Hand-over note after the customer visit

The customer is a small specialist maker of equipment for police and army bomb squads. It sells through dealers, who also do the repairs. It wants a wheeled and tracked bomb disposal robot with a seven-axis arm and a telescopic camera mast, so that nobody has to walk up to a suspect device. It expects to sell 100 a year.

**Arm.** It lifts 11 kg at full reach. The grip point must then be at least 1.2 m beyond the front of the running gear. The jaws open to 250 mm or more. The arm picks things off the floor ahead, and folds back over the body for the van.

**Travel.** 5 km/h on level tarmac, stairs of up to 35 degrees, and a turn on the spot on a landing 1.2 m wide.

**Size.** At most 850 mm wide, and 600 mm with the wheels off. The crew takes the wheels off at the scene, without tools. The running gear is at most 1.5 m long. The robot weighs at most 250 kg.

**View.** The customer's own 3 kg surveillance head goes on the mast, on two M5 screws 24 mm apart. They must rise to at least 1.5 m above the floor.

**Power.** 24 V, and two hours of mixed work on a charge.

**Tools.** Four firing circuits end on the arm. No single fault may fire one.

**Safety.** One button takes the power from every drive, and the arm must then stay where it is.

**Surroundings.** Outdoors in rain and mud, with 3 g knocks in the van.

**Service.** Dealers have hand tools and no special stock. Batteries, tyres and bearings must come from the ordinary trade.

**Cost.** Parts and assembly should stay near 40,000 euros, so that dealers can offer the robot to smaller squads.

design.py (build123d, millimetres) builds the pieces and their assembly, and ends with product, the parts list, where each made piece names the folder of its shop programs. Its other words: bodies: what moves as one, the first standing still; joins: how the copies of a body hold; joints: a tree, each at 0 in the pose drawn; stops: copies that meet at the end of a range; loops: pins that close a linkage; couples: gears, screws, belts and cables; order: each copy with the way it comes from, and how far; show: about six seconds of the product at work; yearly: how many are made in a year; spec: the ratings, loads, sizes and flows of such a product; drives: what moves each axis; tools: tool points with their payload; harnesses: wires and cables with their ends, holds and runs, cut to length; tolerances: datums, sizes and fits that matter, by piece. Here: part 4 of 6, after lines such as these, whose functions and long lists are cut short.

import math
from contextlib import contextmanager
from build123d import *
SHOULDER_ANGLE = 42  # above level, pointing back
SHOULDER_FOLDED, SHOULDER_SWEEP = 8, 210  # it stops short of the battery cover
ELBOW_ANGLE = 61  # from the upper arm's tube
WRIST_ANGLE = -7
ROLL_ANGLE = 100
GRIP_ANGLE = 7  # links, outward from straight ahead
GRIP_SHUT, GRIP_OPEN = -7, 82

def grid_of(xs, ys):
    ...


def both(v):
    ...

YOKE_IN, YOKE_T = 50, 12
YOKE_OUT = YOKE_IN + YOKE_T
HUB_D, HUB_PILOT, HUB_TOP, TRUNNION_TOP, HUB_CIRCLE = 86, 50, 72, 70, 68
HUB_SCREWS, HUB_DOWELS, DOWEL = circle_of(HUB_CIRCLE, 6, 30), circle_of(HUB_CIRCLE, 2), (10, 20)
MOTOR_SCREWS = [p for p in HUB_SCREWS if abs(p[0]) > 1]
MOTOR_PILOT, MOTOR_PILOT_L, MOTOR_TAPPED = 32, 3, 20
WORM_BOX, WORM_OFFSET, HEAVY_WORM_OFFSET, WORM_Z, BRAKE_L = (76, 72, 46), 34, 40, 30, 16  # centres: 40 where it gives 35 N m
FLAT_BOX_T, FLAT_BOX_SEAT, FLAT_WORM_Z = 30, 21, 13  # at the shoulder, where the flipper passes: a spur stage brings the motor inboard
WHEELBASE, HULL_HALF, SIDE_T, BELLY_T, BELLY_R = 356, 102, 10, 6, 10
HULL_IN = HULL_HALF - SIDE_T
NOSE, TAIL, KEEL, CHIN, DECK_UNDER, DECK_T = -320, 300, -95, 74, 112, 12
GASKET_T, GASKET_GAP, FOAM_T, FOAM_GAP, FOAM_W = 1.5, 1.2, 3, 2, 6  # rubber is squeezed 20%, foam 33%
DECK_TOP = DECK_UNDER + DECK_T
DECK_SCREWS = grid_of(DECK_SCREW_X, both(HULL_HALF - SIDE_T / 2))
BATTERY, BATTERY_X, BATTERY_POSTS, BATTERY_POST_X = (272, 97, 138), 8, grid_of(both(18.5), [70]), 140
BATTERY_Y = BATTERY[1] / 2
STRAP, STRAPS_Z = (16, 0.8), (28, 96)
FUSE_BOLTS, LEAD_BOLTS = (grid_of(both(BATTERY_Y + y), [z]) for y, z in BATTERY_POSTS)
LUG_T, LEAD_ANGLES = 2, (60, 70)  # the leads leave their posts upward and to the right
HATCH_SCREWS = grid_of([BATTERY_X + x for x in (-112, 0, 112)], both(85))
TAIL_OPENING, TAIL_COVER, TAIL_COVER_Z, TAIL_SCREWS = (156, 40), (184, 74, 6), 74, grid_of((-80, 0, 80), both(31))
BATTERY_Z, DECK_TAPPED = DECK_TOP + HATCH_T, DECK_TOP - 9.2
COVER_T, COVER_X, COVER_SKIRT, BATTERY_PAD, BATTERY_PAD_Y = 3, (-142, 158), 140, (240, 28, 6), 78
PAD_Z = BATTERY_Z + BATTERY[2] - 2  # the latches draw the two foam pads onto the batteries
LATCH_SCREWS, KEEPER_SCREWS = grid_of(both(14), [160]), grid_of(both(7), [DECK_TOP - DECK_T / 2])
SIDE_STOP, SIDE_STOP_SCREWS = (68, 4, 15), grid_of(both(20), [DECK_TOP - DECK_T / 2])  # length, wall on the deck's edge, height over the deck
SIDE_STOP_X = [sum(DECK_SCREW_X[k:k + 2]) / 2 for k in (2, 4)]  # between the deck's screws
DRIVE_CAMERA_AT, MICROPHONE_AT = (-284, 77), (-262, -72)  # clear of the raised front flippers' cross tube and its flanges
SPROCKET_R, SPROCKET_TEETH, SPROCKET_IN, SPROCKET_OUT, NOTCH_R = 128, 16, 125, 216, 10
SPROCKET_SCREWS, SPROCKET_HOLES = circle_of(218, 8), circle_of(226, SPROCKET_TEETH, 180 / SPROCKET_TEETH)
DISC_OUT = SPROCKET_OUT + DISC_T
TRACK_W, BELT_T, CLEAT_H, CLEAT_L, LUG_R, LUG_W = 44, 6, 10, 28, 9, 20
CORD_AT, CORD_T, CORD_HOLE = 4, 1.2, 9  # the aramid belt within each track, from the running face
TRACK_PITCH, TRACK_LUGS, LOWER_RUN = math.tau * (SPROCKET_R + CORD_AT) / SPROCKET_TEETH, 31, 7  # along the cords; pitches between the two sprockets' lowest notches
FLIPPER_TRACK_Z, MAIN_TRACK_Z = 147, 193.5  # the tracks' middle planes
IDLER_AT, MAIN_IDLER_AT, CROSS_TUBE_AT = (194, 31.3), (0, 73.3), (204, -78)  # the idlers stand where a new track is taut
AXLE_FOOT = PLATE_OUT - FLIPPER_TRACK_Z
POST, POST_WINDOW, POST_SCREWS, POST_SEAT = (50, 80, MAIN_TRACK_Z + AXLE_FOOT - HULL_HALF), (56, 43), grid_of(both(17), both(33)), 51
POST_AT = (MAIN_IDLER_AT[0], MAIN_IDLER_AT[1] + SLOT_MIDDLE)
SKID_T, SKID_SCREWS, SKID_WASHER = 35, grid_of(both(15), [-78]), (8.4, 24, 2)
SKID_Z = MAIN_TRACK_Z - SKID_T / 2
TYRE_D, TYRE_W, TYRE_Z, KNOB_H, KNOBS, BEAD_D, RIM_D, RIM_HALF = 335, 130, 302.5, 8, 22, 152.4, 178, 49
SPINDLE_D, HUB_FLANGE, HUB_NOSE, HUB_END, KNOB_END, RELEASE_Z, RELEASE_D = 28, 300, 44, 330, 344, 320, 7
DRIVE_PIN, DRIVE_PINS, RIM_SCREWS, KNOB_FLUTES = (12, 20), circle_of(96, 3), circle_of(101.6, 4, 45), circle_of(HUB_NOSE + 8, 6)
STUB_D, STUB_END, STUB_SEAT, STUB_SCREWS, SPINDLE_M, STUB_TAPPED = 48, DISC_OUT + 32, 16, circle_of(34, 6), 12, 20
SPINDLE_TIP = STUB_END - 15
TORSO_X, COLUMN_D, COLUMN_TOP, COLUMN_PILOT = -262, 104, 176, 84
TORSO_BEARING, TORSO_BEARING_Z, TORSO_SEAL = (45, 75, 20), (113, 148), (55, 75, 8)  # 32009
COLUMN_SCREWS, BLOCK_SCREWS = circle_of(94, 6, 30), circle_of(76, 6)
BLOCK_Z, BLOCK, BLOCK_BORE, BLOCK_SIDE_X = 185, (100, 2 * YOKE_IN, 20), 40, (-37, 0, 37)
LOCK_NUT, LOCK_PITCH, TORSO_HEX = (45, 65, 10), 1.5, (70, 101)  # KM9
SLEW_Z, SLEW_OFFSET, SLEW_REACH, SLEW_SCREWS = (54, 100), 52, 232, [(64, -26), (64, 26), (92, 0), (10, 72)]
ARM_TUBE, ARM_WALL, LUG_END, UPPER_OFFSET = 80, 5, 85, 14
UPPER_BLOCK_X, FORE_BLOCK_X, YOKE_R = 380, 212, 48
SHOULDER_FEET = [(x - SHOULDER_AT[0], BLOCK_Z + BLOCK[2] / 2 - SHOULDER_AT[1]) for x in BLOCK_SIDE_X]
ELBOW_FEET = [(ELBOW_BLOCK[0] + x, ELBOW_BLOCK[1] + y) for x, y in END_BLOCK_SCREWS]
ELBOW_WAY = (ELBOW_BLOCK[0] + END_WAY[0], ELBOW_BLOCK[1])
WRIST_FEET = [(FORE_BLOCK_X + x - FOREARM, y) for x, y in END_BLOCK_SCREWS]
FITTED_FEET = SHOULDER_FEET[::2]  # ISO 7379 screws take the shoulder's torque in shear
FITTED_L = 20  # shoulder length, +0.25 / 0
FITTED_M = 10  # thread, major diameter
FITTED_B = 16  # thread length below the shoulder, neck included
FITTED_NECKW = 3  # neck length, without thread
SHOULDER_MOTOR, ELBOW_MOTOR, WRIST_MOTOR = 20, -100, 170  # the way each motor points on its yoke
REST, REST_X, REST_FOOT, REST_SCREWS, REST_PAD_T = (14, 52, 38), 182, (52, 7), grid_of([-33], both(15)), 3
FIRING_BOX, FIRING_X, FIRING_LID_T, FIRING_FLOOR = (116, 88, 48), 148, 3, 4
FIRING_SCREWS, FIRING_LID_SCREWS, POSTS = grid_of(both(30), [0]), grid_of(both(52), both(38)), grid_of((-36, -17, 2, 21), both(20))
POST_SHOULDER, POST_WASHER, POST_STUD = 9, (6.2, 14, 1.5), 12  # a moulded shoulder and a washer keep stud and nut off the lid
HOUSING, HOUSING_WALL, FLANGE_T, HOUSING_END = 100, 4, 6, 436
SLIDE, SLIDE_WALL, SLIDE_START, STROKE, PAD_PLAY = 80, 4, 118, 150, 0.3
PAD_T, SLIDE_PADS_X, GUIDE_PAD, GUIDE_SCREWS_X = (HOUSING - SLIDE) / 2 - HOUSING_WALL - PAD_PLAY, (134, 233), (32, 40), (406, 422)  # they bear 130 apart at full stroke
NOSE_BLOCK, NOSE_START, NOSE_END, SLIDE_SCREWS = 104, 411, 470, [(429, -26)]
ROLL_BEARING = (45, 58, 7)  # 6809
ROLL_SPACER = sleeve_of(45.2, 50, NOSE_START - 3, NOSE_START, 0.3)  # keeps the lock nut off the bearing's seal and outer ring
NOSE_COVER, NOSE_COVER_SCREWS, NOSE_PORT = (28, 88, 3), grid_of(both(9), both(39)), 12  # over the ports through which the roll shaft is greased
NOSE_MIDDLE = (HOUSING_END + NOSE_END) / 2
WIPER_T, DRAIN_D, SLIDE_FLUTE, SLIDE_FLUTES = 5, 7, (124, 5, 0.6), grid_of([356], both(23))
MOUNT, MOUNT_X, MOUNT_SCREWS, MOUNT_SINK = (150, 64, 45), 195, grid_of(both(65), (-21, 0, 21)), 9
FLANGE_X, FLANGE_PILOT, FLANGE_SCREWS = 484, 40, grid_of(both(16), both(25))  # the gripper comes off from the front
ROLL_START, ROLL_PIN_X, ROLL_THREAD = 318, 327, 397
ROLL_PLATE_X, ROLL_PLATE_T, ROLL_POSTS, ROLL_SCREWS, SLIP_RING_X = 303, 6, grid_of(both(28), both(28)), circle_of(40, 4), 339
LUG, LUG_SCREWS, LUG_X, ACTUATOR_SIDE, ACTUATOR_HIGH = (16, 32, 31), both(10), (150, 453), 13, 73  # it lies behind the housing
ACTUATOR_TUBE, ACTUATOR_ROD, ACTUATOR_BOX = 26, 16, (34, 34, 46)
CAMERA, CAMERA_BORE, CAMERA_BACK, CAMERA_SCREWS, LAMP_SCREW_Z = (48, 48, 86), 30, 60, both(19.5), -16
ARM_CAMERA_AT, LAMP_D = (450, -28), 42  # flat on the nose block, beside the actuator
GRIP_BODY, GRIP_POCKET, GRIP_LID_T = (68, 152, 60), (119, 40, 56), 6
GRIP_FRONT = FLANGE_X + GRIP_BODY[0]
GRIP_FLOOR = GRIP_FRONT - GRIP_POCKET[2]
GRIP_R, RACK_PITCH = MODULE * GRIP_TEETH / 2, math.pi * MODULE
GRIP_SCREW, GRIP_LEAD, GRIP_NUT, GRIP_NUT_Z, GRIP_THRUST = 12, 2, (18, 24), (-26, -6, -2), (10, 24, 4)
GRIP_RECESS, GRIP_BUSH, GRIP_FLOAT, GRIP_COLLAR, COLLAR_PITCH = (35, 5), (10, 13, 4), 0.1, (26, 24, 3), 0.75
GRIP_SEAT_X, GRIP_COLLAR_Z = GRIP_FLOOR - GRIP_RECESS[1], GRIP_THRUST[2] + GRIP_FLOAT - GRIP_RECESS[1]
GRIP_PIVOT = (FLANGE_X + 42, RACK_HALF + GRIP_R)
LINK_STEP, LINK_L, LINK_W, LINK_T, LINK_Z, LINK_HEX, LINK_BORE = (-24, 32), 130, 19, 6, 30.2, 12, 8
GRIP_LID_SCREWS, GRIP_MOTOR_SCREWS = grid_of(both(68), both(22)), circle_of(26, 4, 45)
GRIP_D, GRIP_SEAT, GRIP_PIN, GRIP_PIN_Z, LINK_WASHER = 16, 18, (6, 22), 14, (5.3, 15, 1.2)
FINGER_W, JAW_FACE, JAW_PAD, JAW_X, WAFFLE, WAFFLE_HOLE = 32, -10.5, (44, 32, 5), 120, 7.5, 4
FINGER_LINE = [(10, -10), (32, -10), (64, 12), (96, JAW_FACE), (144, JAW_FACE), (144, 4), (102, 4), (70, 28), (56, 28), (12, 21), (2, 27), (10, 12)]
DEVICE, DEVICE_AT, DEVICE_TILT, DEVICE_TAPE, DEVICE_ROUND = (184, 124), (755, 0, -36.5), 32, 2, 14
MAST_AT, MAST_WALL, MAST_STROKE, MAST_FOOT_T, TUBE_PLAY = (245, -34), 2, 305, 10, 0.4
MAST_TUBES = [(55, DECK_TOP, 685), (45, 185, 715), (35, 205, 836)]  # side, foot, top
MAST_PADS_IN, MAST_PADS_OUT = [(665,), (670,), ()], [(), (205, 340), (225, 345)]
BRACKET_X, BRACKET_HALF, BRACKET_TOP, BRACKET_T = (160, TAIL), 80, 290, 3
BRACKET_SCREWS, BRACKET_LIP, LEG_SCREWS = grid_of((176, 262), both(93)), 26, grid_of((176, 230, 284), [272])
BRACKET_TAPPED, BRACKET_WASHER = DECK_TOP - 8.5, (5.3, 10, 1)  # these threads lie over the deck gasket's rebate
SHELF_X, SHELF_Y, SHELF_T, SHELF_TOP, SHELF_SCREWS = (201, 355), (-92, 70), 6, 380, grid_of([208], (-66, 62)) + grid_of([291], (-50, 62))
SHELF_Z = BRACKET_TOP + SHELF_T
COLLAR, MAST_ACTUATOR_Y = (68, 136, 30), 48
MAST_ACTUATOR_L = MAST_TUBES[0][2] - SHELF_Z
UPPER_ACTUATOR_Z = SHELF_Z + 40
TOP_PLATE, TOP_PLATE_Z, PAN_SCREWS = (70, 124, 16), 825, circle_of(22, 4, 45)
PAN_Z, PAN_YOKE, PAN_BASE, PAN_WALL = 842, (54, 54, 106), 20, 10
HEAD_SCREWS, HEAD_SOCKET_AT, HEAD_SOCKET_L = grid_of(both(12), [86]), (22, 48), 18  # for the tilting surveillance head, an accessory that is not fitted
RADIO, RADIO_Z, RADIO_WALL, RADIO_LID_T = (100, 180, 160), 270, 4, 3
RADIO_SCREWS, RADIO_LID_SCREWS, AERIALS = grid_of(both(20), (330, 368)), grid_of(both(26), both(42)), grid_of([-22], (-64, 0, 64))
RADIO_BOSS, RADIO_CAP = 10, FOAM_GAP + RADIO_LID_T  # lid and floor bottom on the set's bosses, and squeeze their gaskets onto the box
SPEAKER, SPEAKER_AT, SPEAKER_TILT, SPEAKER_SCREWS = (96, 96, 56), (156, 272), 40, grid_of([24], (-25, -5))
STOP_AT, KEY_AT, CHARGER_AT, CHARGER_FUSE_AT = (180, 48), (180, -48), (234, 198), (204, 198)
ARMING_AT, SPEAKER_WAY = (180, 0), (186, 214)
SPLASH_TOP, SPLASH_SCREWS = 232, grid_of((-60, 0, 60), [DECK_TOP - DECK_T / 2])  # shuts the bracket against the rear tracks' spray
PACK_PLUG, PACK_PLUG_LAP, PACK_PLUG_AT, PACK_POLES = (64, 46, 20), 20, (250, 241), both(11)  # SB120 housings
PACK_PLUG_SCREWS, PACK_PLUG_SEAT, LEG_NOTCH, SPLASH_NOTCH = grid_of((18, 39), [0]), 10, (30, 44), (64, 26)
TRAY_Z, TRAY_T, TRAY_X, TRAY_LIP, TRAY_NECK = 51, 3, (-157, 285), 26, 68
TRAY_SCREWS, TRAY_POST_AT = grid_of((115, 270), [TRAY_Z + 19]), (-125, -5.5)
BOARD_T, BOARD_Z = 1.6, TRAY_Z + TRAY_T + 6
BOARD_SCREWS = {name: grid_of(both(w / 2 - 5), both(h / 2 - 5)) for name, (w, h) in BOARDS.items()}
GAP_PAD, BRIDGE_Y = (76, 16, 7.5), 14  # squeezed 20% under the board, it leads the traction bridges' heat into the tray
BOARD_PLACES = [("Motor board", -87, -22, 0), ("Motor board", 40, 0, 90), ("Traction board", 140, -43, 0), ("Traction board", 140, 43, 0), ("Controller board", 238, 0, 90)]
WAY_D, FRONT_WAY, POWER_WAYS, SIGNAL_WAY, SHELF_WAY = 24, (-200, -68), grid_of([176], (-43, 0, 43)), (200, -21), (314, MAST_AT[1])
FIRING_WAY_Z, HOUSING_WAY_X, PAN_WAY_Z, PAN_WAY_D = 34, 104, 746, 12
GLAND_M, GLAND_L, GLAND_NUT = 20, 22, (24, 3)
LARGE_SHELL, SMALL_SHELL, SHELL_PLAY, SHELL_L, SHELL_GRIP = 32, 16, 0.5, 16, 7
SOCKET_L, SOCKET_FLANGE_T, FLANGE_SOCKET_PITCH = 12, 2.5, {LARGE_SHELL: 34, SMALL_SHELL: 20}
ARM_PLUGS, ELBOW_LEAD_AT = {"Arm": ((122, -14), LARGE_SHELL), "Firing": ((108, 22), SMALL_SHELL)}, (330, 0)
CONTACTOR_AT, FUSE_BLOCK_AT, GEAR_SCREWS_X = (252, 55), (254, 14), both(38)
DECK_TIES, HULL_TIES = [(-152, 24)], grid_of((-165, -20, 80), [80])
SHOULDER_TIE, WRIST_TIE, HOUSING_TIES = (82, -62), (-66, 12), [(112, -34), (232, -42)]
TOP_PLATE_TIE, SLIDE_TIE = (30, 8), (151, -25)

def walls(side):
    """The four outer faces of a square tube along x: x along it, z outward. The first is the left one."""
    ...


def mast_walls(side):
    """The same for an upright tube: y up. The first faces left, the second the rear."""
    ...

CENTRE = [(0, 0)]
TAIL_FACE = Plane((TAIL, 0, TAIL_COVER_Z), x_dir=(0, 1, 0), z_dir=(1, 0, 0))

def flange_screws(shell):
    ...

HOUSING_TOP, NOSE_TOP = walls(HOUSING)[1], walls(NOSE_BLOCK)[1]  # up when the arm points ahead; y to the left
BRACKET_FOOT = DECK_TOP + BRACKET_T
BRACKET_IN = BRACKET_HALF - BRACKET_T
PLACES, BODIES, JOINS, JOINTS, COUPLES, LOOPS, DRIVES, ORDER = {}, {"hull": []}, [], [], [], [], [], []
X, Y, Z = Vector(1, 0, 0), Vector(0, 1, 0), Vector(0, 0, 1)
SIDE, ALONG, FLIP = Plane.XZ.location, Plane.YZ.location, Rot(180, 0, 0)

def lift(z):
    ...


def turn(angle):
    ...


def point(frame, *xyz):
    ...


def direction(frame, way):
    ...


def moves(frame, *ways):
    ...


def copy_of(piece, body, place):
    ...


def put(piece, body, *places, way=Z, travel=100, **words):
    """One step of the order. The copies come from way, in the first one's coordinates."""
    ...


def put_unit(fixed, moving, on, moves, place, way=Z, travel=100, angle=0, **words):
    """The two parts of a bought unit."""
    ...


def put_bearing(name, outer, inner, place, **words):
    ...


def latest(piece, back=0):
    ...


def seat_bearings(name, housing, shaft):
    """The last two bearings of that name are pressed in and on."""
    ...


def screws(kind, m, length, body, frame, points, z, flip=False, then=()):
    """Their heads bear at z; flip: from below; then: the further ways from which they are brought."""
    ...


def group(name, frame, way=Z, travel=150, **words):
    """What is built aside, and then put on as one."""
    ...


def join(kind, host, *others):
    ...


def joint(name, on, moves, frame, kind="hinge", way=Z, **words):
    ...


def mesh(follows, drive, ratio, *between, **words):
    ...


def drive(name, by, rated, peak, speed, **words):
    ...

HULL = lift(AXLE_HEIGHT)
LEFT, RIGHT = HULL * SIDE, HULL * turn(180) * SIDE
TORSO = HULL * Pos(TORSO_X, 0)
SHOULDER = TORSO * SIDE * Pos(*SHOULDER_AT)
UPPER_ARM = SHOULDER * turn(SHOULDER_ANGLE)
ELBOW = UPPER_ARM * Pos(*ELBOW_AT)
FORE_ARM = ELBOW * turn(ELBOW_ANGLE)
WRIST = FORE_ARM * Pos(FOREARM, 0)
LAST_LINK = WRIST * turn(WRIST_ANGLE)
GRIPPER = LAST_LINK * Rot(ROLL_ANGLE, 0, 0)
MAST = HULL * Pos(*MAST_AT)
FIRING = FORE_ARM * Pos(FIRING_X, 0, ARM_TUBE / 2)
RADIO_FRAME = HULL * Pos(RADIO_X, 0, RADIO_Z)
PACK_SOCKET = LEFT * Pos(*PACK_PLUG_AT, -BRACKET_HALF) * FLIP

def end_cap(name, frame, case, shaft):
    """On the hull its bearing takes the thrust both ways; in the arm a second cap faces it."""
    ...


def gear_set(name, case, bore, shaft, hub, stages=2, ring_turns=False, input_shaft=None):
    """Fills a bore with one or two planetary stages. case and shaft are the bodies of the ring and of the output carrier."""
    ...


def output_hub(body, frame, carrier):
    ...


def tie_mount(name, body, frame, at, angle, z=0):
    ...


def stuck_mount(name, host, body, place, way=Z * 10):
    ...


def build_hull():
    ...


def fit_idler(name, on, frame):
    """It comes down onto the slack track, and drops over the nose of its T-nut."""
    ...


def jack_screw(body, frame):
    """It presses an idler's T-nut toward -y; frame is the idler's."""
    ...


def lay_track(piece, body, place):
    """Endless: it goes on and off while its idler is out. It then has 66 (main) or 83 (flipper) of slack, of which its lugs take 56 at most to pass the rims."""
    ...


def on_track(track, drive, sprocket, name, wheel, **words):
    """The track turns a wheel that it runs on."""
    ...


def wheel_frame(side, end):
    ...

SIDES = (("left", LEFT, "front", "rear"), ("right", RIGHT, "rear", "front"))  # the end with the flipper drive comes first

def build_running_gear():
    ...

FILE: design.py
def build_main_tracks():
    for k, (hand, side, near, _) in enumerate(SIDES):
        post, idler = side * Pos(*POST_AT, HULL_HALF), side * Pos(*MAIN_IDLER_AT, MAIN_TRACK_Z)
        with group(f"{hand} idler post", side):
            put("Idler post", "hull", post)
            put("Axle nut", "hull", idler * lift(AXLE_FOOT), path=moves(side, Z * -15, X * 60))
            jack_screw("hull", idler)
        screws("Cap", 6, 60, "hull", post, POST_SCREWS, POST_SEAT)
        put("Skid post", "hull", *(side * Pos(x, y) for x, y in SKID_SCREWS), travel=130)
        put("Track skid", "hull", side * lift(SKID_Z))
        put("Skid washer", "hull", *(side * Pos(x, y, SKID_Z + SKID_T) for x, y in SKID_SCREWS))
        screws("Cap", 8, 120, "hull", side, SKID_SCREWS, SKID_Z + SKID_T + SKID_WASHER[2])
        track = lay_track("Main track", "hull", side * lift(MAIN_TRACK_Z))
        near_sprocket, driven = (f"Double sprocket-{2 * k + n}" for n in (1, 2))
        on_track(track, f"{hand} track", driven, f"{hand} {near} wheel", near_sprocket)
        on_track(track, f"{hand} track", driven, f"{hand} main idler", fit_idler(f"{hand} main idler", "hull", idler), crossed=True)


def build_wheels():
    for hand, side, *ends in SIDES:
        for end, where in zip(both(1), ends):
            body, frame = f"{hand} {where} wheel", wheel_frame(side, end)
            with group(f"{body} cover", frame):
                put("Sprocket cover", body, frame)
                put("Spindle nut", body, frame)
                screws("Countersunk", 6, 20, body, frame, STUB_SCREWS, SPROCKET_OUT, True)
            screws("Countersunk", 6, 20, body, frame, SPROCKET_SCREWS, DISC_OUT)
            if end > 0:  # taken out for towing
                screws("Countersunk", 8, 25, body, frame, HUB_SCREWS, DISC_OUT)
            with group(body, frame):
                hub = put("Wheel hub", body, frame)
                join("press", hub, *put("Drive pin", body, *(frame * Pos(x, y, SPROCKET_OUT) for x, y in DRIVE_PINS), way=-Z))
                put_unit("Wheel rim", "Tyre", body, body, frame * lift(TYRE_Z), travel=130)
                screws("Cap", 8, 16, body, frame, RIM_SCREWS, HUB_FLANGE + 4)
            put("Spindle", body, frame, travel=170)
            put("Release pin", body, frame * Pos(HUB_NOSE / 2, 0, RELEASE_Z) * ALONG, path=moves(frame, X * 14.3, Z * 80))


def build_boards():
    for k, (x, z) in enumerate(HULL_TIES, 1):
        tie_mount(f"left wall {k}", "hull", RIGHT, (-x, z), 0, -HULL_IN)
        tie_mount(f"right wall {k}", "hull", LEFT, (x, z), 0, -HULL_IN)
    put("Tray post", "hull", HULL * Pos(*TRAY_POST_AT, KEEL + BELLY_T), travel=220)
    put("Board tray", "hull", HULL)
    screws("Button", 5, 12, "hull", HULL, [TRAY_POST_AT], TRAY_Z + TRAY_T)
    for side in both(1):
        screws("Button", 4, 12, "hull", LEFT, TRAY_SCREWS, side * (HULL_IN - TRAY_T), side > 0)
    for name, x, y, angle in BOARD_PLACES:
        frame = HULL * Pos(x, y, BOARD_Z) * turn(angle)
        put("Board standoff", "hull", *(frame * Pos(u, v, TRAY_Z + TRAY_T - BOARD_Z) for u, v in BOARD_SCREWS[name]))
        if name == "Traction board":
            join("glue", "Board tray-1", put("Thermal pad", "hull", frame * Pos(0, BRIDGE_Y, TRAY_Z + TRAY_T - BOARD_Z)))
        put(name, "hull", frame)
        screws("Cap", 3, 5, "hull", frame, BOARD_SCREWS[name], BOARD_T)


def camera(name, body, frame, lamp_side=None):
    with group(name, frame, Y):
        shell = put("Camera case", body, frame)
        put("Camera", body, frame)
        side = frame * turn(lamp_side or 0) * lift(LAMP_SCREW_Z)
        screws("Set", 5, 8, body, side * ALONG, CENTRE, 0.05 - CAMERA_BORE / 2 - 8, True)
        if lamp_side is not None:
            put("Lamp", body, side * Pos(CAMERA[0] / 2, 0), way=X)
            screws("Cap", 5, 40, body, side * ALONG, CENTRE, CAMERA[0] / 2 + 33)
            stuck_mount(name, shell, body, frame * Pos(0, CAMERA[1] / 2, -34) * turn(90) * ALONG * turn(90))
    screws("Cap", 4, 55, body, frame * SIDE, grid_of(CAMERA_SCREWS, [0]), -CAMERA[1] / 2, True)


def build_deck():
    with group("deck", HULL):
        deck = put("Deck", "hull", HULL)
        join("glue", deck, put("Deck gasket", "hull", HULL * lift(DECK_UNDER + FOAM_GAP - FOAM_T), way=-Z))
        join("glue", deck, put("Hatch gasket", "hull", HULL * Pos(BATTERY_X, 0, DECK_TOP - FOAM_GAP)))
        for place in (side * Pos(sign * x, 0, HULL_HALF) for side, sign in ((LEFT, 1), (RIGHT, -1)) for x in SIDE_STOP_X):
            put("Battery stop", "hull", place, travel=20)
            screws("Button", 4, 10, "hull", place, SIDE_STOP_SCREWS, SIDE_STOP[1])
        with group("torso column", TORSO):
            column = put("Torso column", "hull", TORSO)
            for z, way in zip(TORSO_BEARING_Z, (-Z, Z)):
                put_bearing("Torso bearing", "hull", "torso", TORSO * lift(z), way=way)
            join("press", column, put("Torso seal", "hull", TORSO * lift(COLUMN_TOP - TORSO_SEAL[2])))
            put("Torso shaft", "torso", TORSO, travel=130)
            seat_bearings("Torso bearing", "Torso column", "Torso shaft")
            put("Lock nut", "torso", TORSO * lift(TORSO_BEARING_Z[0] - LOCK_NUT[2]), way=-Z)
        screws("Cap", 6, 25, "hull", TORSO, COLUMN_SCREWS, DECK_UNDER, True)
        drive("torso", put_unit("Torso gearmotor", "Torso gearmotor output", "hull", "torso", TORSO, -Z), 200, 300, 12, brake=True)
        join("glue", "Torso shaft-1", "Torso gearmotor output-1")  # retaining compound takes up the hexagon's play
        screws("Countersunk", 8, 25, "hull", TORSO, SLEW_SCREWS, DECK_TOP)
        for piece, ways in (("Narrow deck gland", [FRONT_WAY]), ("Deck gland", POWER_WAYS[::2]), ("Triple deck gland", POWER_WAYS[1:2]), ("Wide deck gland", [SIGNAL_WAY])):
            join("press", deck, *(put(piece, "hull", HULL * Pos(x, y, DECK_TOP)) for x, y in ways))
    joint("torso", "hull", "torso", TORSO * lift(140), range=[-90, 90])
    screws("Countersunk", 5, 25, "hull", HULL, DECK_SCREWS, DECK_TOP)
    camera("drive camera", "hull", HULL * Pos(*DRIVE_CAMERA_AT, DECK_TOP + CAMERA[1] / 2) * turn(180) * ALONG)
    frame = HULL * Pos(*MICROPHONE_AT, DECK_TOP)
    microphone = put("Microphone", "hull", frame)
    screws("Button", 4, 10, "hull", frame, CENTRE, 3)
    join("press", microphone, put("Windscreen", "hull", frame, way=-X))
    tie_mount("deck", "hull", HULL, DECK_TIES[0], 90, DECK_TOP)
    for piece, at in (("Main contactor", CONTACTOR_AT), ("Fuse block", FUSE_BLOCK_AT)):
        put(piece, "hull", HULL * Pos(*at, DECK_TOP))
        screws("Button", 4, 10, "hull", HULL * Pos(*at), grid_of(GEAR_SCREWS_X, [0]), DECK_TOP + 3)
    put("Torso block", "torso", TORSO * lift(BLOCK_Z))
    screws("Cap", 8, 20, "torso", TORSO, BLOCK_SCREWS, BLOCK_Z + 12)
    join("press", "Torso block-1", put("Torso gland", "torso", TORSO * lift(BLOCK_Z + 4)))


def yoke_plate(piece, body, yoke, feet, side):
    put(piece, body, yoke * lift(YOKE_IN if side > 0 else -YOKE_OUT), way=Z * side)
    for foot in (foot for foot in feet if foot in FITTED_FEET):
        put("Fitted screw", body, yoke * Pos(*foot, side * (YOKE_OUT - FITTED_L)) * Rot(180 * (side < 0), 0, 0), travel=48)
    screws("Cap", 10, 30, body, yoke, [foot for foot in feet if foot not in FITTED_FEET], side * YOKE_OUT, side < 0)


def pitch_joint(name, parent, link, yoke, frame, feet, motor, weldment, limits, ratings, seat=WORM_BOX[2]):
    """The carrier is fast in the yoke's left plate, and the drum turns with the link."""
    hub, title = yoke * turn(motor), name.capitalize()
    yoke_plate(f"{title} yoke plate", parent, yoke, feet, 1)
    with group(link, frame, -Z, 200):
        names = [put(piece, link, place, way=way) for piece, place, way in weldment]
        for a, b in zip(names, names[1:]):
            join("weld", a, b)  # TIG
        end_cap(f"{name} motor side cap", frame * FLIP, link, parent)
        angle = gear_set(name, link, frame, parent, hub, ring_turns=True)
    output_hub(parent, hub, latest("Output carrier"))
    yoke_plate(f"{title} yoke plate", parent, yoke, feet, -1)
    join("glue", put("Trunnion", parent, hub * FLIP), latest("Joint bearing inner ring", 1))  # nothing backs that ring: a slip fit, with medium retaining compound
    put("Arm input shaft", f"{name} input", hub * turn(angle), way=-Z)
    face = hub * FLIP * lift(TRUNNION_TOP)
    drive(name, put_unit(f"{title} gearmotor", f"{title} gearmotor output", parent, f"{name} input", face, angle=-angle), *ratings, brake=True)
    screws("Cap", 8, seat + 19, parent, face, MOTOR_SCREWS, seat)
    joint(name, parent, link, yoke, range=limits)

def build_arm():
    upper = UPPER_ARM * Pos(0, UPPER_OFFSET)
    pitch_joint("shoulder", "torso", "upper arm", SHOULDER, UPPER_ARM, SHOULDER_FEET, SHOULDER_MOTOR,
                [("Shoulder housing", UPPER_ARM, Z), ("Upper arm tube", upper, X), ("Arm end block", upper * Pos(UPPER_BLOCK_X, 0), X)],
                [SHOULDER_FOLDED - SHOULDER_ANGLE, SHOULDER_FOLDED + SHOULDER_SWEEP - SHOULDER_ANGLE], (660, 850, 8), FLAT_BOX_SEAT)
    pitch_joint("elbow", "upper arm", "forearm", ELBOW, FORE_ARM, ELBOW_FEET, ELBOW_MOTOR,
                [("Joint housing", FORE_ARM, Z), ("Forearm tube", FORE_ARM, X), ("Arm end block", FORE_ARM * Pos(FORE_BLOCK_X, 0), X)],
                [-2 - ELBOW_ANGLE, 178 - ELBOW_ANGLE], (380, 520, 10))
    pitch_joint("wrist", "forearm", "wrist link", WRIST, LAST_LINK, WRIST_FEET, WRIST_MOTOR,
                [("Joint housing", LAST_LINK, Z), ("Housing flange", LAST_LINK * ALONG * lift(LUG_END), Z), ("Extension housing", LAST_LINK, X)],
                [-90 - WRIST_ANGLE, 90 - WRIST_ANGLE], (220, 330, 15))
    rest = upper * walls(ARM_TUBE)[3].location * Pos(REST_X, 0)
    join("glue", put("Arm rest", "upper arm", rest, way=Y), put("Rest pad", "upper arm", rest * lift(REST[2]), travel=20))
    screws("Button", 5, 12, "upper arm", rest, REST_SCREWS, REST_FOOT[1])
    tie_mount("shoulder yoke", "torso", SHOULDER, SHOULDER_TIE, 0, YOKE_OUT)
    tie_mount("wrist yoke", "forearm", WRIST, WRIST_TIE, 180, YOKE_OUT)
    stuck_mount("forearm", "Forearm tube-1", "forearm", FORE_ARM * walls(ARM_TUBE)[1].location * Pos(198, 0) * turn(90))
    for name, (at, shell) in ARM_PLUGS.items():
        seat = upper * Pos(*at, ARM_TUBE / 2)
        put(f"{name} socket", "upper arm", seat, travel=30)
        screws("Button", 3, 8, "upper arm", seat, flange_screws(shell), SOCKET_FLANGE_T)
        put(f"{name} plug", "upper arm", seat * turn(90), travel=20)
    join("press", "Elbow yoke plate-1", put("Elbow gland", "upper arm", ELBOW * Pos(*ELBOW_WAY, YOKE_OUT), travel=30))
    put("Arm grommet", "upper arm", upper * walls(ARM_TUBE)[2].location * Pos(*ELBOW_LEAD_AT), travel=15)
    with group("firing box", FIRING):
        put("Firing box", "forearm", FIRING)
        for piece, angle in (("Narrow firing box gland", 0), ("Firing box gland", 180)):
            wall = FIRING * turn(angle) * Pos(FIRING_BOX[0] / 2, 0, FIRING_WAY_Z) * ALONG
            put(piece, "forearm", wall)
            put("Gland nut", "forearm", wall * lift(-4) * FLIP, travel=20)
    screws("Button", 4, 10, "forearm", FIRING, FIRING_SCREWS, FIRING_FLOOR)
    put("Firing box gasket", "forearm", FIRING * lift(FIRING_BOX[2]))
    lid = FIRING * lift(FIRING_BOX[2] + GASKET_GAP)
    with group("firing box lid", lid):
        put("Firing box lid", "forearm", lid)
        for piece, posts in (("Red binding post", POSTS[:2] + POSTS[4:6]), ("Black binding post", POSTS[2:4] + POSTS[6:])):
            put(piece, "forearm", *(lid * Pos(x, y, FIRING_LID_T) for x, y in posts))
        for piece, z in (("Post washer", 0), ("Post nut", -POST_WASHER[2])):
            put(piece, "forearm", *(lid * Pos(x, y, z) * FLIP for x, y in POSTS))
    screws("Button", 4, 10, "forearm", lid, FIRING_LID_SCREWS, FIRING_LID_T)


def build_gripper():
    axis = GRIPPER * ALONG
    stroke = math.radians(GRIP_R)  # of the rack, for a degree of the links
    case = put("Gripper body", "hand", GRIPPER)
    drive("gripper", put_unit("Gripper gearmotor", "Gripper gearmotor shaft", "hand", "lead screw", axis * lift(FLANGE_X + 3), -Z), 58, 70, 18, brake=True)
    screws("Countersunk", 3, 8, "hand", axis, GRIP_MOTOR_SCREWS, GRIP_SEAT_X)
    join("press", case, put("Lead screw bush", "hand", axis * lift(GRIP_SEAT_X - GRIP_BUSH[2])))
    put("Thrust bearing", "hand", axis * lift(GRIP_SEAT_X))
    with group("rack", axis):
        place = axis * lift(GRIP_PIVOT[0] + stroke * GRIP_ANGLE)
        rack = put("Gripper rack", "rack", place)
        nut = put("Lead screw nut", "rack", place, travel=40)
        join("press", rack, nut)
        put("Circlip", "rack", place * lift(GRIP_NUT_Z[2]), travel=20)
        screw = put("Lead screw", "lead screw", axis * lift(GRIP_FLOOR), travel=80)
        put("Lead screw collar", "lead screw", axis * lift(GRIP_FLOOR + GRIP_COLLAR_Z), way=-Z)  # with high-strength thread lock
    joint("rack", "hand", "rack", place, "slide")
    joint("lead screw", "hand", "lead screw", axis * lift(GRIP_FLOOR))
    for side, hand in ((1, "near"), (-1, "far")):
        crank = f"{hand} driven links"
        pivot = GRIPPER * Pos(GRIP_PIVOT[0], side * GRIP_PIVOT[1]) * turn(side * GRIP_ANGLE)
        pinion = put("Finger pinion", crank, pivot, path=moves(GRIPPER, Y * 3.5 * side, X * 80))
        for face in (pivot, pivot * FLIP):
            join("press", case, put("Gripper shaft bush", "hand", face * lift(GRIP_POCKET[1] / 2)))
        put("Gripper shaft", crank, pivot)
        join("press", pinion, put("Pinion pin", crank, pivot * Pos(-GRIP_PIN[1] / 2, 0, GRIP_PIN_Z) * ALONG))
        name = "gripper" if side > 0 else crank
        joint(name, "hand", crank, pivot, **({"range": [GRIP_SHUT - GRIP_ANGLE, GRIP_OPEN - GRIP_ANGLE]} if side > 0 else {}))
        mesh("rack", name, stroke, rack, pinion) if side > 0 else mesh(name, "rack", -1 / stroke, pinion, rack)
    mesh("lead screw", "rack", -360 / GRIP_LEAD, screw, nut, unit=True)
    put("Thrust bearing", "hand", axis * lift(GRIP_FRONT - GRIP_THRUST[2]))
    with group("gripper lid", axis):
        lid = put("Gripper lid", "hand", axis * lift(GRIP_FRONT))
        join("press", lid, put("Lead screw bush", "hand", axis * lift(GRIP_FRONT), way=-Z))
    screws("Button", 4, 12, "hand", axis, GRIP_LID_SCREWS, GRIP_FRONT + GRIP_LID_T)
    for half, hand in ((GRIPPER, "near"), (GRIPPER * FLIP, "far")):
        crank, outer, finger = f"{hand} driven links", f"{hand} outer links", f"{hand} finger"
        inner_pivot, outer_pivot = (half * Pos(*GRIP_PIVOT) * Pos(*step) * turn(GRIP_ANGLE) for step in ((0, 0), LINK_STEP))
        root = inner_pivot * Pos(LINK_L, 0) * turn(-GRIP_ANGLE)
        for face in (Location(), FLIP):
            put("Driven link", crank, inner_pivot * face * lift(LINK_Z))
            put("Link washer", crank, inner_pivot * face * lift(LINK_Z + LINK_T))
            screws("Button", 5, 10, crank, inner_pivot * face, CENTRE, LINK_Z + LINK_T + LINK_WASHER[2])
            put("Gripper link", outer, outer_pivot * face * lift(LINK_Z))
            put("Link screw", "hand", outer_pivot * face * lift(GRIP_BODY[2] / 2))
        with group(finger, root, X):
            blade = put("Finger", finger, root)
            join("glue", blade, put("Jaw pad", finger, root * Pos(JAW_X, JAW_FACE) * SIDE))
            a, b = Vector(FINGER_LINE[2]), Vector(FINGER_LINE[3])
            join("glue", blade, put("Vee pad", finger, root * Pos((a + b) / 2) * turn(math.degrees(math.atan2((b - a).Y, (b - a).X))) * SIDE))
        for face in (Location(), FLIP):
            put("Link screw", finger, *(root * Pos(*p) * face * lift(GRIP_BODY[2] / 2) for p in ((0, 0), LINK_STEP)))
        joint(outer, "hand", outer, outer_pivot)
        joint(finger, crank, finger, root)
        LOOPS.append({"between": [finger, outer], "at": point(root, *LINK_STEP), "axis": direction(root, Z)})
    put("Roll shaft", "hand", axis, way=-Z, travel=130)
    screws("Cap", 5, 80, "hand", axis, FLANGE_SCREWS, GRIP_FRONT + GRIP_LID_T)


def build_slide():
    axis, top, nose_top = LAST_LINK * ALONG, LAST_LINK * HOUSING_TOP.location, LAST_LINK * NOSE_TOP.location
    # With its nut off, the slide's socket drops inside and comes out with the slide; a cord draws it back to its hole
    seat = LAST_LINK * walls(HOUSING)[2].location * Pos(HOUSING_WAY_X, 0, -HOUSING_WALL)
    put("Slide socket", "wrist link", seat, path=moves(seat, Z * -(SHELL_L + 1), X * 360))
    put("Socket nut", "wrist link", seat * lift(HOUSING_WALL), travel=20)
    put("Slide plug", "wrist link", seat, travel=20)
    with group("slide", axis, Z, 330):
        put("Nose block", "slide", LAST_LINK)
        put_bearing("Roll bearing", "slide", "hand", axis * lift(NOSE_START), way=-Z)
        put_bearing("Roll bearing", "slide", "hand", axis * lift(NOSE_END - ROLL_BEARING[2]))
        with group("hand", axis, Z, 180):
            build_gripper()
        seat_bearings("Roll bearing", "Nose block", "Roll shaft")
        put("Roll spacer", "hand", axis, way=-Z)
        put("Lock nut", "hand", axis * lift(ROLL_SPACER[0][1] - LOCK_NUT[2]), way=-Z)
        for wall in (LAST_LINK * w.location * Pos(NOSE_MIDDLE, 0) for w in walls(NOSE_BLOCK)[::2]):
            put("Nose cover", "slide", wall)
            screws("Button", 3, 8, "slide", wall, NOSE_COVER_SCREWS, NOSE_COVER[2])
        put("Roll motor post", "slide", *(axis * Pos(x, y, NOSE_START) * FLIP for x, y in ROLL_POSTS), travel=120)
        rotor = put_unit("Slip ring stator", "Slip ring rotor", "slide", "hand", axis * lift(SLIP_RING_X), -Z, angle=ROLL_ANGLE)[1]
        join("glue", "Roll shaft-1", rotor)  # retaining compound
        put("Short roll motor post", "slide", *(axis * Pos(x, y, SLIP_RING_X) * FLIP for x, y in ROLL_POSTS))
        with group("roll motor", axis, -Z):
            put("Roll motor plate", "slide", axis * lift(ROLL_PLATE_X))
            drive("roll", put_unit("Roll gearmotor", "Roll gearmotor shaft", "slide", "hand", axis * lift(ROLL_PLATE_X), -Z, angle=ROLL_ANGLE), 22, 30, 48, brake=True)
            screws("Button", 5, 12, "slide", axis, ROLL_SCREWS, ROLL_PLATE_X + ROLL_PLATE_T)
        screws("Cap", 5, 16, "slide", axis, ROLL_POSTS, ROLL_PLATE_X, True)
        join("press", "Roll shaft-1", put("Cross pin", "hand", GRIPPER * ALONG * Pos(-10, 0, ROLL_PIN_X) * ALONG))
        slide = put("Slide tube", "slide", LAST_LINK, way=-X, travel=340)
        join("glue", "Extension housing-1", put("Slide wiper", "wrist link", axis * lift(HOUSING_END - WIPER_T - 0.5), way=-Z, travel=340))
        stuck_mount("slide", slide, "slide", LAST_LINK * walls(SLIDE)[2].location * Pos(*SLIDE_TIE, -SLIDE_WALL) * FLIP, -X * 50)
        for k, wall in enumerate((LAST_LINK * w.location for w in walls(SLIDE)), 1):
            screws("Countersunk", 4, 10, "slide", wall, SLIDE_SCREWS, 0)
            join("press", slide, *put("Slide pad", "slide", *(wall * Pos(x, 0) for x in SLIDE_PADS_X)))  # in use they are captive between the tubes
            with group(f"guide pad {k}", wall):
                pad = put("Guide pad", "wrist link", wall * lift(PAD_PLAY))
                join("press", pad, *put("Pad insert", "wrist link", *(wall * Pos(x, 0, PAD_PLAY + PAD_T) for x in GUIDE_SCREWS_X)))  # knurled, and set hot
    for wall in (LAST_LINK * w.location for w in walls(HOUSING)):
        screws("Countersunk", 4, 8, "wrist link", wall, grid_of(GUIDE_SCREWS_X, [0]), 0)
    for wall in (LAST_LINK * w.location * Pos(MOUNT_X, 0) for w in walls(HOUSING)[::2]):
        put("Accessory mount", "wrist link", wall)
        screws("Cap", 4, 40, "wrist link", wall, MOUNT_SCREWS, MOUNT[2] - MOUNT_SINK)
    for k, at in enumerate(HOUSING_TIES, 1):
        tie_mount(f"housing {k}", "wrist link", top, at, 0)
    lugs = (("wrist link", top * Pos(LUG_X[0], ACTUATOR_SIDE), -1), ("slide", nose_top * Pos(LUG_X[1], ACTUATOR_SIDE), 1))
    line = top * Pos(0, ACTUATOR_SIDE, ACTUATOR_HIGH - HOUSING / 2) * ALONG
    with group("extension actuator", top):
        drive("extension", put_unit("Extension actuator", "Extension actuator rod", "wrist link", "slide", line * lift(LUG_X[0] + LUG[0] / 2) * turn(180)), 800, 1200, 20, brake=True)
        for (body, place, side), x in zip(lugs, LUG_X):
            put("Actuator lug", body, place, way=X * side)
            put("Lug washer", body, line * lift(x + side * LUG[0] / 2) * Rot(180 * (side < 0), 0, 0))
            screws("Cap", 6, 30, body, line, CENTRE, x + side * (LUG[0] / 2 + 1.6), side < 0)
    for body, place, _ in lugs:
        screws("Button", 5, 35 if body == "wrist link" else 40, body, place, grid_of([0], LUG_SCREWS), LUG[2])
    camera("arm camera", "slide", nose_top * Pos(*ARM_CAMERA_AT, CAMERA[1] / 2) * ALONG, 180)
    joint("extension", "wrist link", "slide", axis * lift(300), "slide", range=[0, STROKE])
    joint("roll", "slide", "hand", axis * lift(HOUSING_END))


def mast_tube(k, piece, body):
    """In use its pads are captive between the tubes."""
    post, side = put(piece, body, MAST, travel=400), MAST_TUBES[k][0]
    for wall in (MAST * w.location for w in mast_walls(side)):
        for z in MAST_PADS_IN[k]:
            join("press", post, put("Mast pad", body, wall * Pos(0, z, -MAST_WALL) * FLIP, path=moves(wall, Z * -4, Y * 80)))
        if MAST_PADS_OUT[k]:
            join("press", post, *put("Mast pad", body, *(wall * Pos(0, z) for z in MAST_PADS_OUT[k])))
    return post


def build_mast():
    put("Mast foot", "hull", MAST * lift(DECK_TOP))
    screws("Cap", 6, 16, "hull", MAST, CENTRE, DECK_TOP + MAST_FOOT_T)
    with group("mast bracket", HULL, travel=200):
        bracket = put("Mast bracket", "hull", HULL)
        join("press", bracket, *put("Clinch nut", "hull", *(HULL * Pos(x, y, BRACKET_TOP - BRACKET_T) * FLIP for x, y in SHELF_SCREWS), travel=30))
        join("press", bracket, *put("Clinch nut", "hull", *(LEFT * Pos(x, z, BRACKET_T - BRACKET_IN) for x, z in LEG_SCREWS), travel=30))
        stuck_mount("bracket top", bracket, "hull", HULL * Pos(204, 4, BRACKET_TOP - BRACKET_T) * FLIP * turn(90))
        with group("bracket leg", HULL, Y):
            leg = put("Bracket leg", "hull", HULL)
            join("press", leg, *put("Clinch nut", "hull", *(PACK_SOCKET * Pos(x, y, -BRACKET_T) * FLIP for x, y in PACK_PLUG_SCREWS), travel=30))
            stuck_mount("bracket leg", leg, "hull", LEFT * Pos(250, 246, -BRACKET_IN))
            put("Battery socket", "hull", PACK_SOCKET)
            screws("Cap", 5, 16, "hull", PACK_SOCKET, PACK_PLUG_SCREWS, PACK_PLUG_SEAT)
        screws("Button", 5, 10, "hull", LEFT, LEG_SCREWS, -BRACKET_HALF, True)
        for piece, at in (("Charging socket", CHARGER_AT), ("Charging fuse", CHARGER_FUSE_AT)):
            put(piece, "hull", LEFT * Pos(*at, -BRACKET_HALF) * FLIP)
            put("Socket nut", "hull", LEFT * Pos(*at, -BRACKET_IN), travel=40)
        speaker = LEFT * Pos(*SPEAKER_AT, BRACKET_HALF)
        put("Speaker", "hull", speaker)
        screws("Button", 5, 12, "hull", speaker, SPEAKER_SCREWS, -BRACKET_T, True)
        for piece, at in (("Emergency stop button", STOP_AT), ("Key switch", KEY_AT)):
            put(piece, "hull", HULL * Pos(*at, BRACKET_TOP))
            put("Switch nut", "hull", HULL * Pos(*at, BRACKET_TOP - BRACKET_T) * FLIP)
        put("Arming key switch", "hull", HULL * Pos(*ARMING_AT, BRACKET_TOP))
        put("Socket nut", "hull", HULL * Pos(*ARMING_AT, BRACKET_TOP - BRACKET_T) * FLIP, travel=40)
        put("Bracket grommet", "hull", LEFT * Pos(*SPEAKER_WAY, BRACKET_HALF), travel=15)
    put("Bracket washer", "hull", *(HULL * Pos(x, y, BRACKET_FOOT) for x, y in BRACKET_SCREWS), travel=20)
    screws("Button", 5, 10, "hull", HULL, BRACKET_SCREWS, BRACKET_FOOT + BRACKET_WASHER[2])
    collar, top, pan = MAST * lift(MAST_TUBES[0][2]), MAST * lift(TOP_PLATE_Z), MAST * lift(PAN_Z)
    with group("mast", HULL, travel=200):
        shelf = put("Radio shelf", "hull", HULL)
        join("weld", shelf, mast_tube(0, "Outer mast tube", "hull"))  # TIG at the corners, clear of the pads' lanes
        for name, z in (("mast low", 380), ("mast middle", 510), ("mast high", 635)):
            stuck_mount(name, "Outer mast tube-1", "hull", MAST * mast_walls(MAST_TUBES[0][0])[1].location * Pos(0, z) * turn(90))
        for k, piece, body in ((1, "Middle mast tube", "mast middle"), (2, "Inner mast tube", "mast top")):
            with group(body, MAST, -Z, 700):
                mast_tube(k, piece, body)
        lower = MAST * Pos(0, -MAST_ACTUATOR_Y, SHELF_Z)
        drive("mast lower stage", put_unit("Mast actuator", "Mast actuator rod", "hull", "mast middle", lower, -Y), 300, 500, 13, brake=True)
        screws("Countersunk", 6, 20, "hull", lower, CENTRE, -SHELF_T, True)
        with group("mast collar", MAST, travel=480):
            put("Mast collar", "mast middle", collar)
            upper = MAST * Pos(0, MAST_ACTUATOR_Y, UPPER_ACTUATOR_Z)
            drive("mast upper stage", put_unit("Mast actuator", "Mast actuator rod", "mast middle", "mast top", upper, -Z), 300, 500, 13, brake=True)
            for side in both(1):
                screws("Set", 6, 10, "mast middle", collar * ALONG, [(MAST_ACTUATOR_Y, COLLAR[2] / 2)], side * (ACTUATOR_TUBE / 2 + 10), side < 0)
        screws("Cap", 6, 40, "mast middle", collar, [(0, -MAST_ACTUATOR_Y)], COLLAR[2])
        put("Push rod", "mast top", upper * lift(MAST_ACTUATOR_L))
        with group("mast top plate", MAST):
            put("Mast top plate", "mast top", top)
            drive("pan", put_unit("Pan gearmotor", "Pan gearmotor shaft", "mast top", "pan yoke", MAST * lift(MAST_TUBES[2][2]), -Z), 3, 4.5, 30)
            screws("Countersunk", 3, 10, "mast top", top, PAN_SCREWS, TOP_PLATE[2])
        screws("Cap", 6, 130, "mast top", top, [(0, MAST_ACTUATOR_Y)], TOP_PLATE[2])
        for side in both(1):
            screws("Set", 6, 10, "mast middle", collar * ALONG, [(0, COLLAR[2] / 2)], side * (MAST_TUBES[1][0] / 2 + 10), side < 0)
            screws("Set", 6, 10, "mast top", top * ALONG, [(0, 5.5)], side * (MAST_TUBES[2][0] / 2 + 10), side < 0)
    screws("Button", 5, 12, "hull", HULL, SHELF_SCREWS, SHELF_Z)
    put("Shelf grommet", "hull", HULL * Pos(*SHELF_WAY, SHELF_Z))
    put("Mast grommet", "mast top", MAST * mast_walls(MAST_TUBES[2][0])[1].location * Pos(0, PAN_WAY_Z), travel=30)
    tie_mount("top plate", "mast top", top * ALONG, TOP_PLATE_TIE, -90, TOP_PLATE[0] / 2)
    put("Pan yoke", "pan yoke", pan)
    screws("Set", 6, 20, "pan yoke", pan * ALONG, [(0, 10)], 23)
    put("Head socket", "mast top", top * Pos(*HEAD_SOCKET_AT, TOP_PLATE[2]), travel=30)
    for name, on, moves in (("mast lower stage", "hull", "mast middle"), ("mast upper stage", "mast middle", "mast top")):
        joint(name, on, moves, MAST * lift(500), "slide", range=[0, MAST_STROKE])
    joint("pan", "mast top", "pan yoke", pan, range=[-180, 180])
    with group("radio", RADIO_FRAME, X):
        put("Radio set", "hull", RADIO_FRAME)
        put("Radio box", "hull", RADIO_FRAME, travel=200)
        for piece, z, side in (("Radio floor", 0, -1), ("Radio lid", RADIO[2], 1)):
            put("Radio gasket", "hull", RADIO_FRAME * lift(z - FOAM_T * (side < 0)), way=Z * side)
            put(piece, "hull", RADIO_FRAME * lift(z + FOAM_GAP if side > 0 else -RADIO_CAP), way=Z * side)
            screws("Button", 5, 12, "hull", RADIO_FRAME, RADIO_LID_SCREWS, z + side * RADIO_CAP, side < 0)
        for piece, at in zip(("Whip aerial", "Short aerial", "Short aerial"), AERIALS):
            put(piece, "hull", RADIO_FRAME * Pos(*at, RADIO[2] + RADIO_CAP))
    screws("Button", 4, 20, "hull", HULL * ALONG, RADIO_SCREWS, SHELF_X[1] - SHELF_T, True, then=[X * 80])  # through the box's wall into the set


def close_hull():
    """When the arm's and the mast's harnesses are plugged."""
    tail = HULL * TAIL_FACE.location
    with group("tail cover", tail):
        join("glue", put("Tail cover", "hull", tail), put("Tail gasket", "hull", tail * lift(FOAM_GAP - FOAM_T), way=-Z))
        put("Hull vent", "hull", tail * lift(TAIL_COVER[2]))
    screws("Button", 4, 12, "hull", tail, TAIL_SCREWS, TAIL_COVER[2])
    put("Hatch", "hull", HULL, path=[[0, 0, 40], [0, 400, 0]])
    screws("Countersunk", 4, 10, "hull", HULL, HATCH_SCREWS, BATTERY_Z)


def build_supply():
    pack = HULL * Pos(BATTERY_X, 0, BATTERY_Z)
    posts = pack * ALONG * lift(BATTERY_POST_X)

    def boots(bolts, angles):
        for k, (at, angle) in enumerate(zip(bolts, angles), 1):
            join("snap", f"Battery-{k}", put("Terminal boot", "hull", posts * Pos(*at) * turn(angle), way=-X, travel=16))

    with group("batteries", HULL, path=[[0, 0, 30], [0, 400, 0]]):
        batteries = [put("Battery", "hull", pack * Pos(0, y)) for y in both(BATTERY_Y)]
        for z in STRAPS_Z:
            strap = put("Battery strap", "hull", pack * lift(z), in_place="wound")
            for battery in batteries:
                join("tie", battery, strap)
        put("Main fuse", "hull", posts)
        screws("Button", 6, 12, "hull", posts, FUSE_BOLTS, LUG_T)
        boots(FUSE_BOLTS, (0, 180))
        screws("Button", 6, 12, "hull", posts, LEAD_BOLTS, LUG_T)
        boots(LEAD_BOLTS, LEAD_ANGLES)
    put("Battery plug", "hull", PACK_SOCKET * lift(PACK_PLUG[2]) * Rot(0, 180, 0), way=X, travel=PACK_PLUG_LAP + 5)
    with group("battery cover", HULL, path=[[0, 0, 139], [0, 400, 0]]):
        cover = put("Battery cover", "hull", HULL)
        for piece, x, side in (("Battery cover front", COVER_X[0], -1), ("Battery cover back", COVER_X[1] - COVER_T, 1)):
            join("weld", cover, put(piece, "hull", HULL * ALONG * lift(x), way=Z * side, travel=20))  # TIG from inside, before the pads go in
        join("glue", cover, *put("Battery pad", "hull", *(HULL * Pos(BATTERY_X, y, PAD_Z) for y in both(BATTERY_PAD_Y)), way=-Z, travel=150))
    for side in (LEFT * lift(HULL_HALF), RIGHT * lift(HULL_HALF)):
        put_unit("Latch keeper", "Cover latch", "hull", "hull", side, travel=20)
        screws("Button", 4, 8, "hull", side, KEEPER_SCREWS, 2)
        screws("Button", 3, 5, "hull", side, LATCH_SCREWS, 2)
    put("Splash plate", "hull", HULL * ALONG * lift(TAIL))
    screws("Button", 4, 10, "hull", HULL * ALONG, SPLASH_SCREWS, TAIL + BRACKET_T)


build_hull()
build_running_gear()
build_boards()
build_deck()
build_mast()
build_arm()
build_slide()
ARM_BUILT = ORDER[-1]["put"][0]
close_hull()
build_supply()
build_main_tracks()
build_wheels()
DEVICE_FRAME = GRIPPER * Pos(*DEVICE_AT) * Rot(0, DEVICE_TILT, 0)
ORDER.append({"put": [copy_of(piece, "device", DEVICE_FRAME) for piece in ("Training device", "Device blocks", "Device timer")], "from": direction(GRIPPER, X), "travel": 250})
joint("device", "hand", "device", GRIPPER * Pos(*DEVICE_AT), "slide", X, range=[0, 250], loose=True)  # the jaws grip it


# ================================================================ What each piece is
ALUMINIUM, SHEET, ALLOY_STEEL, GEAR_STEEL, STAINLESS = "aluminium 6061-T6", "aluminium 5052-H32", "alloy steel 42CrMo4", "case-hardening steel 16MnCr5", "stainless steel 304"
# The 42CrMo4 is bought hardened and tempered to 30 HRC, and cut as it is.
SILVER, RADIO_GREY = "anodised aluminium", "#70767a paint"
MADE = [
    (ALUMINIUM, SILVER, """Hull side, Mirrored hull side, Axle boss, Nose plate, Tail cover, Deck, End cap, Flipper drum, Bearing retainer, Flipper plate, Mirrored flipper plate, Double sprocket,
        Sprocket cover, End wheel, Roller, Idler, Idler post, Skid post, Wheel hub, Torso column, Torso block, Shoulder yoke plate, Elbow yoke plate,
        Wrist yoke plate, Shoulder housing, Joint housing, Upper arm tube, Forearm tube, Arm end block, Arm rest, Firing box, Firing box lid, Housing flange,
        Extension housing, Slide tube, Nose block, Accessory mount, Actuator lug, Roll motor plate, Camera case, Gripper body, Gripper lid, Gripper link,
        Driven link, Finger, Nose cover, Battery stop, Mast foot, Outer mast tube, Middle mast tube, Inner mast tube, Mast collar, Mast top plate, Pan yoke"""),
    (SHEET, SILVER, "Hull belly, Hatch, Battery cover, Battery cover front, Battery cover back, Board tray, Mast bracket, Bracket leg, Splash plate, Radio shelf"),
    (ALUMINIUM, RADIO_GREY, "Radio box, Radio lid, Radio floor"),
    (ALLOY_STEEL, "steel", "Ring gear, First carrier, Output carrier, Arm input shaft, Flipper input shaft, Track input shaft"),
    (GEAR_STEEL, "steel", "Sun gear, Planet gear, Planet pin, Finger pinion, Gripper rack"),
    ("steel C45", "zinc steel", "Output hub, Track hub, Trunnion, Torso shaft, Roll shaft, Roll spacer, Axle nut"),
    (STAINLESS, "stainless steel", "Seal sleeve, Hub washer, Journal sleeve, Roller axle, End axle, Spindle, Gripper shaft"),
    ("structural steel S355", "zinc steel", "Cross tube, Cross tube flange"),
    ("phosphor bronze", "bronze", "Spindle nut, Thrust ring"),
    ("acetal (POM)", "black plastic", "Sun spacer, Slide pad, Guide pad, Mast pad"),
    ("HDPE", "black plastic", "Track skid"),
    ("rubber NR", "black rubber", "Flipper track, Main track"),
    ("rubber EPDM", "black rubber", "Firing box gasket, Jaw pad, Vee pad, Rest pad"),
    ("rubber NBR", "black rubber", "Cap gasket, Slide wiper"),
    ("foam", "black rubber", "Deck gasket, Hatch gasket, Tail gasket, Radio gasket, Battery pad"),
    ("FR4", "green plastic", "Motor board, Traction board, Controller board"),
]
PIECES = {name.strip(): {"folder": name.strip().lower().replace(" ", "_"), "material": material, "finish": finish} for material, finish, names in MADE for name in names.split(",")}
PITCH = {3: 0.5, 4: 0.7, 5: 0.8, 6: 1, 8: 1.25, 10: 1.5, SPINDLE_M: 1.25, 16: 1, GLAND_M: 1.5, 22: 1, LARGE_SHELL: 1.5, 45: LOCK_PITCH}


def threads(points, m, z0, z1, male=False, pitch=0):
    return [{"male": male, "d": m, "pitch": pitch or PITCH[m], "from": [x, y, z0], "to": [x, y, z1]} for x, y in points]


def side_threads(points, m, x, depth):
    return [{"male": False, "d": m, "pitch": PITCH[m], "from": [x, y, z], "to": [x + depth, y, z]} for y, z in points]


def buy(what, **parts):
    """A bought unit: for each of its pieces the finish, the grams and any threads."""
    for name, (finish, grams, *cut) in parts.items():
        PIECES[name.replace("_", " ")] = {"bought": what, "finish": finish, "grams": grams, **({"threads": sum(cut, [])} if cut else {})}


def buy_bearing(name, what, grams):
    buy(what, **{f"{name} {ring} ring": ("ground steel", grams / 2) for ring in ("outer", "inner")})


PIECES["Torso shaft"]["threads"] = threads(CENTRE, 45, TORSO_HEX[1], TORSO_BEARING_Z[0] + 2, True)
PIECES["Roll shaft"]["threads"] = threads(CENTRE, 45, ROLL_THREAD, NOSE_START + 1, True)
PIECES["Spindle"]["threads"] = threads(CENTRE, SPINDLE_M, SPINDLE_TIP, STUB_END + 1.5, True)
PIECES["Spindle nut"]["threads"] = threads(CENTRE, SPINDLE_M, STUB_END, STUB_END - STUB_TAPPED + 2)
# Every screw goes in with medium thread lock, which also seals the threads that pass through the hull's walls. The torso column, the
# trunnions and the arm's gearmotors are bedded in flange sealant. Neither is listed as a join
for screw in PLACES:
    for kind, standard in (("Cap", "ISO4762"), ("Button", "ISO7380"), ("Countersunk", "ISO10642"), ("Set", "ISO4026")):
        if screw.startswith(kind + " screw"):
            strong = screw.startswith(("Cap screw M8", "Cap screw M10"))  # class 12.9, zinc flake
            PIECES[screw] = {"bought": f"{standard} {screw.split()[-1]}", "finish": "zinc steel" if strong else "stainless steel"}
PIECES.update({"Dowel pin": {"bought": "ISO2338 10x20"}, "Drive pin": {"bought": "ISO2338 12x20"}, "Lug washer": {"bought": "ISO7089 M6"}, "Post nut": {"bought": "ISO4035 M6"},
               "Bracket washer": {"bought": "ISO7089 M5"}, "Jack nut": {"bought": "ISO4032 M5"}, "Clinch nut": {"bought": "CLINCH M5"}, "Pad insert": {"bought": "INSERT M4x5"}})
buy("shoulder screw 12 x 20, M10, ISO 7379, 12.9, zinc flake", Fitted_screw=("zinc steel", 40, threads(CENTRE, FITTED_M, -FITTED_NECKW, -FITTED_B, True)))
# Pins, bushes and shaft seals are drawn at their nominal size; they are sold with their interference
buy("slotted spring pin ISO 8752 4 x 20, heavy duty", Cross_pin=("blackened steel", 1.2))
buy("slotted spring pin ISO 8752 6 x 22, heavy duty", Pinion_pin=("blackened steel", 3))
buy_bearing("Joint bearing", "ball bearing 6908-2RS, 40 x 62 x 12", 110)
buy_bearing("Sprocket bearing", "ball bearing 61832-2RS, 160 x 200 x 20", 1250)
buy_bearing("Torso bearing", "taper roller bearing 32009, 45 x 75 x 20", 340)
buy_bearing("Roll bearing", "ball bearing 6809-2RS, 45 x 58 x 7", 40)
buy("wrapped bush 16 x 18 x 15, steel backed", Planet_bush=("bronze", 6))
buy("wrapped bush 10 x 12 x 10, steel backed", Pilot_bush=("bronze", 3))
buy("wrapped bush 16 x 18 x 10, steel backed", Gripper_shaft_bush=("bronze", 4))
buy("wrapped bush 145 x 150 x 20, steel backed, PTFE lined", Drum_bush=("steel", 175))
buy("sintered bronze bush 20 x 28 x 40", Roller_bush=("bronze", 80))
buy("sintered bronze bush 30 x 38 x 50", End_wheel_bush=("bronze", 143))
buy("bronze bush 10 x 13 x 4", Lead_screw_bush=("bronze", 2))
buy("needle thrust bearing AXK 1024 with two washers AS 1024, 9 kN", Thrust_bearing=("ground steel", 9))
buy("rotary shaft seal 48 x 62 x 7, type AS, nbr", Joint_seal=("black rubber", 15))
buy("rotary shaft seal 55 x 75 x 8, type AS, nbr", Torso_seal=("black rubber", 25))

buy("wiper seal for pivots 145 x 153 x 4, nbr", Drum_wiper=("black rubber", 12))
buy("spiral retaining ring for a 62 bore, two turns of 0.5 flat spring steel wire", Retaining_ring=("blackened steel", 5))
buy("bore circlip DIN 472 25 x 1.2, groove 26.2 x 1.3", Circlip=("blackened steel", 1.5))
buy("parallel key DIN 6885-1 A 6 x 6 x 50", Ring_key=("steel", 14))
for track_name in ("Flipper", "Main"):
    buy(f"endless woven aramid belt {TRACK_W} x {CORD_T}, {TRACK_LUGS * TRACK_PITCH:.0f} long, 20 kN, punched and primed for the {track_name.lower()} track's rubber",
        **{f"{track_name} track cords": ("black rubber", 100)})
buy("large washer 10.5 x 30 x 2.5, ISO 7093, stainless", Roller_washer=("stainless steel", 12))
buy("lock nut KM9, M45 x 1.5, self-locking", Lock_nut=("steel", 115, threads(CENTRE, 45, 0, LOCK_NUT[2])))
buy("large washer 8.4 x 24 x 2, ISO 7093, stainless", Skid_washer=("stainless steel", 6))
buy("aluminium spacer 7 x 16 x 80", Push_rod=("black anodised aluminium", 35))
buy("large washer 5.3 x 15 x 1.2, ISO 7093, stainless", Link_washer=("stainless steel", 1.5))
buy("low head shoulder screw 8 x 6.4, M6, stainless, thread lock", Link_screw=("stainless steel", 8, threads(CENTRE, 6, 0, -9, True)))
buy("hexagon standoff M3 x 6, male-female", Board_standoff=("nickel", 1, threads(CENTRE, 3, 0, -5, True), threads(CENTRE, 3, 6, 0.8)))
buy("hexagon standoff M5 x 140, male-female", Tray_post=("zinc steel", 60, threads(CENTRE, 5, 0, -6, True), threads(CENTRE, 5, 140, 128)))
buy("hexagon standoff M5 x 70, male-female", Roll_motor_post=("zinc steel", 30, threads(CENTRE, 5, 0, -6, True), threads(CENTRE, 5, 70, 58)))
buy("hexagon standoff M5 x 30, male-female", Short_roll_motor_post=("zinc steel", 13, threads(CENTRE, 5, 0, -8, True), threads(CENTRE, 5, 30, 18)))
buy("wheel 13 x 5.00-6: knobbly pneumatic tyre on a steel rim", Tyre=("black rubber", 2600), Wheel_rim=("white paint", 1400))
buy("short index plunger M10, pin 7, with red handle", Release_pin=("#c0202a plastic", 40, threads(CENTRE, 10, 0, -8, True)))
buy("bent hitch pin 10 x 58 with collar, zinc plated steel", Hitch_pin=("zinc steel", 68))
buy("R-clip 2 mm, for 8 to 10 mm pin, DIN11024, zinc-plated", Hitch_clip=("zinc steel", 2))
buy("right-angle gear motor 24 V 1130 W input, brushed, neodymium magnets, 8:1, 23 N m at 370 rpm for 15 minutes, 440 rpm at light load, "
    "with 5 N m spring brake, encoder and suppression",
    Track_gearmotor=("black paint", 6400, threads(MOTOR_SCREWS, 8, 0, MOTOR_TAPPED)), Track_gearmotor_output=("steel", 65))
SENSED = "one-wire multi-turn absolute encoder and suppression"
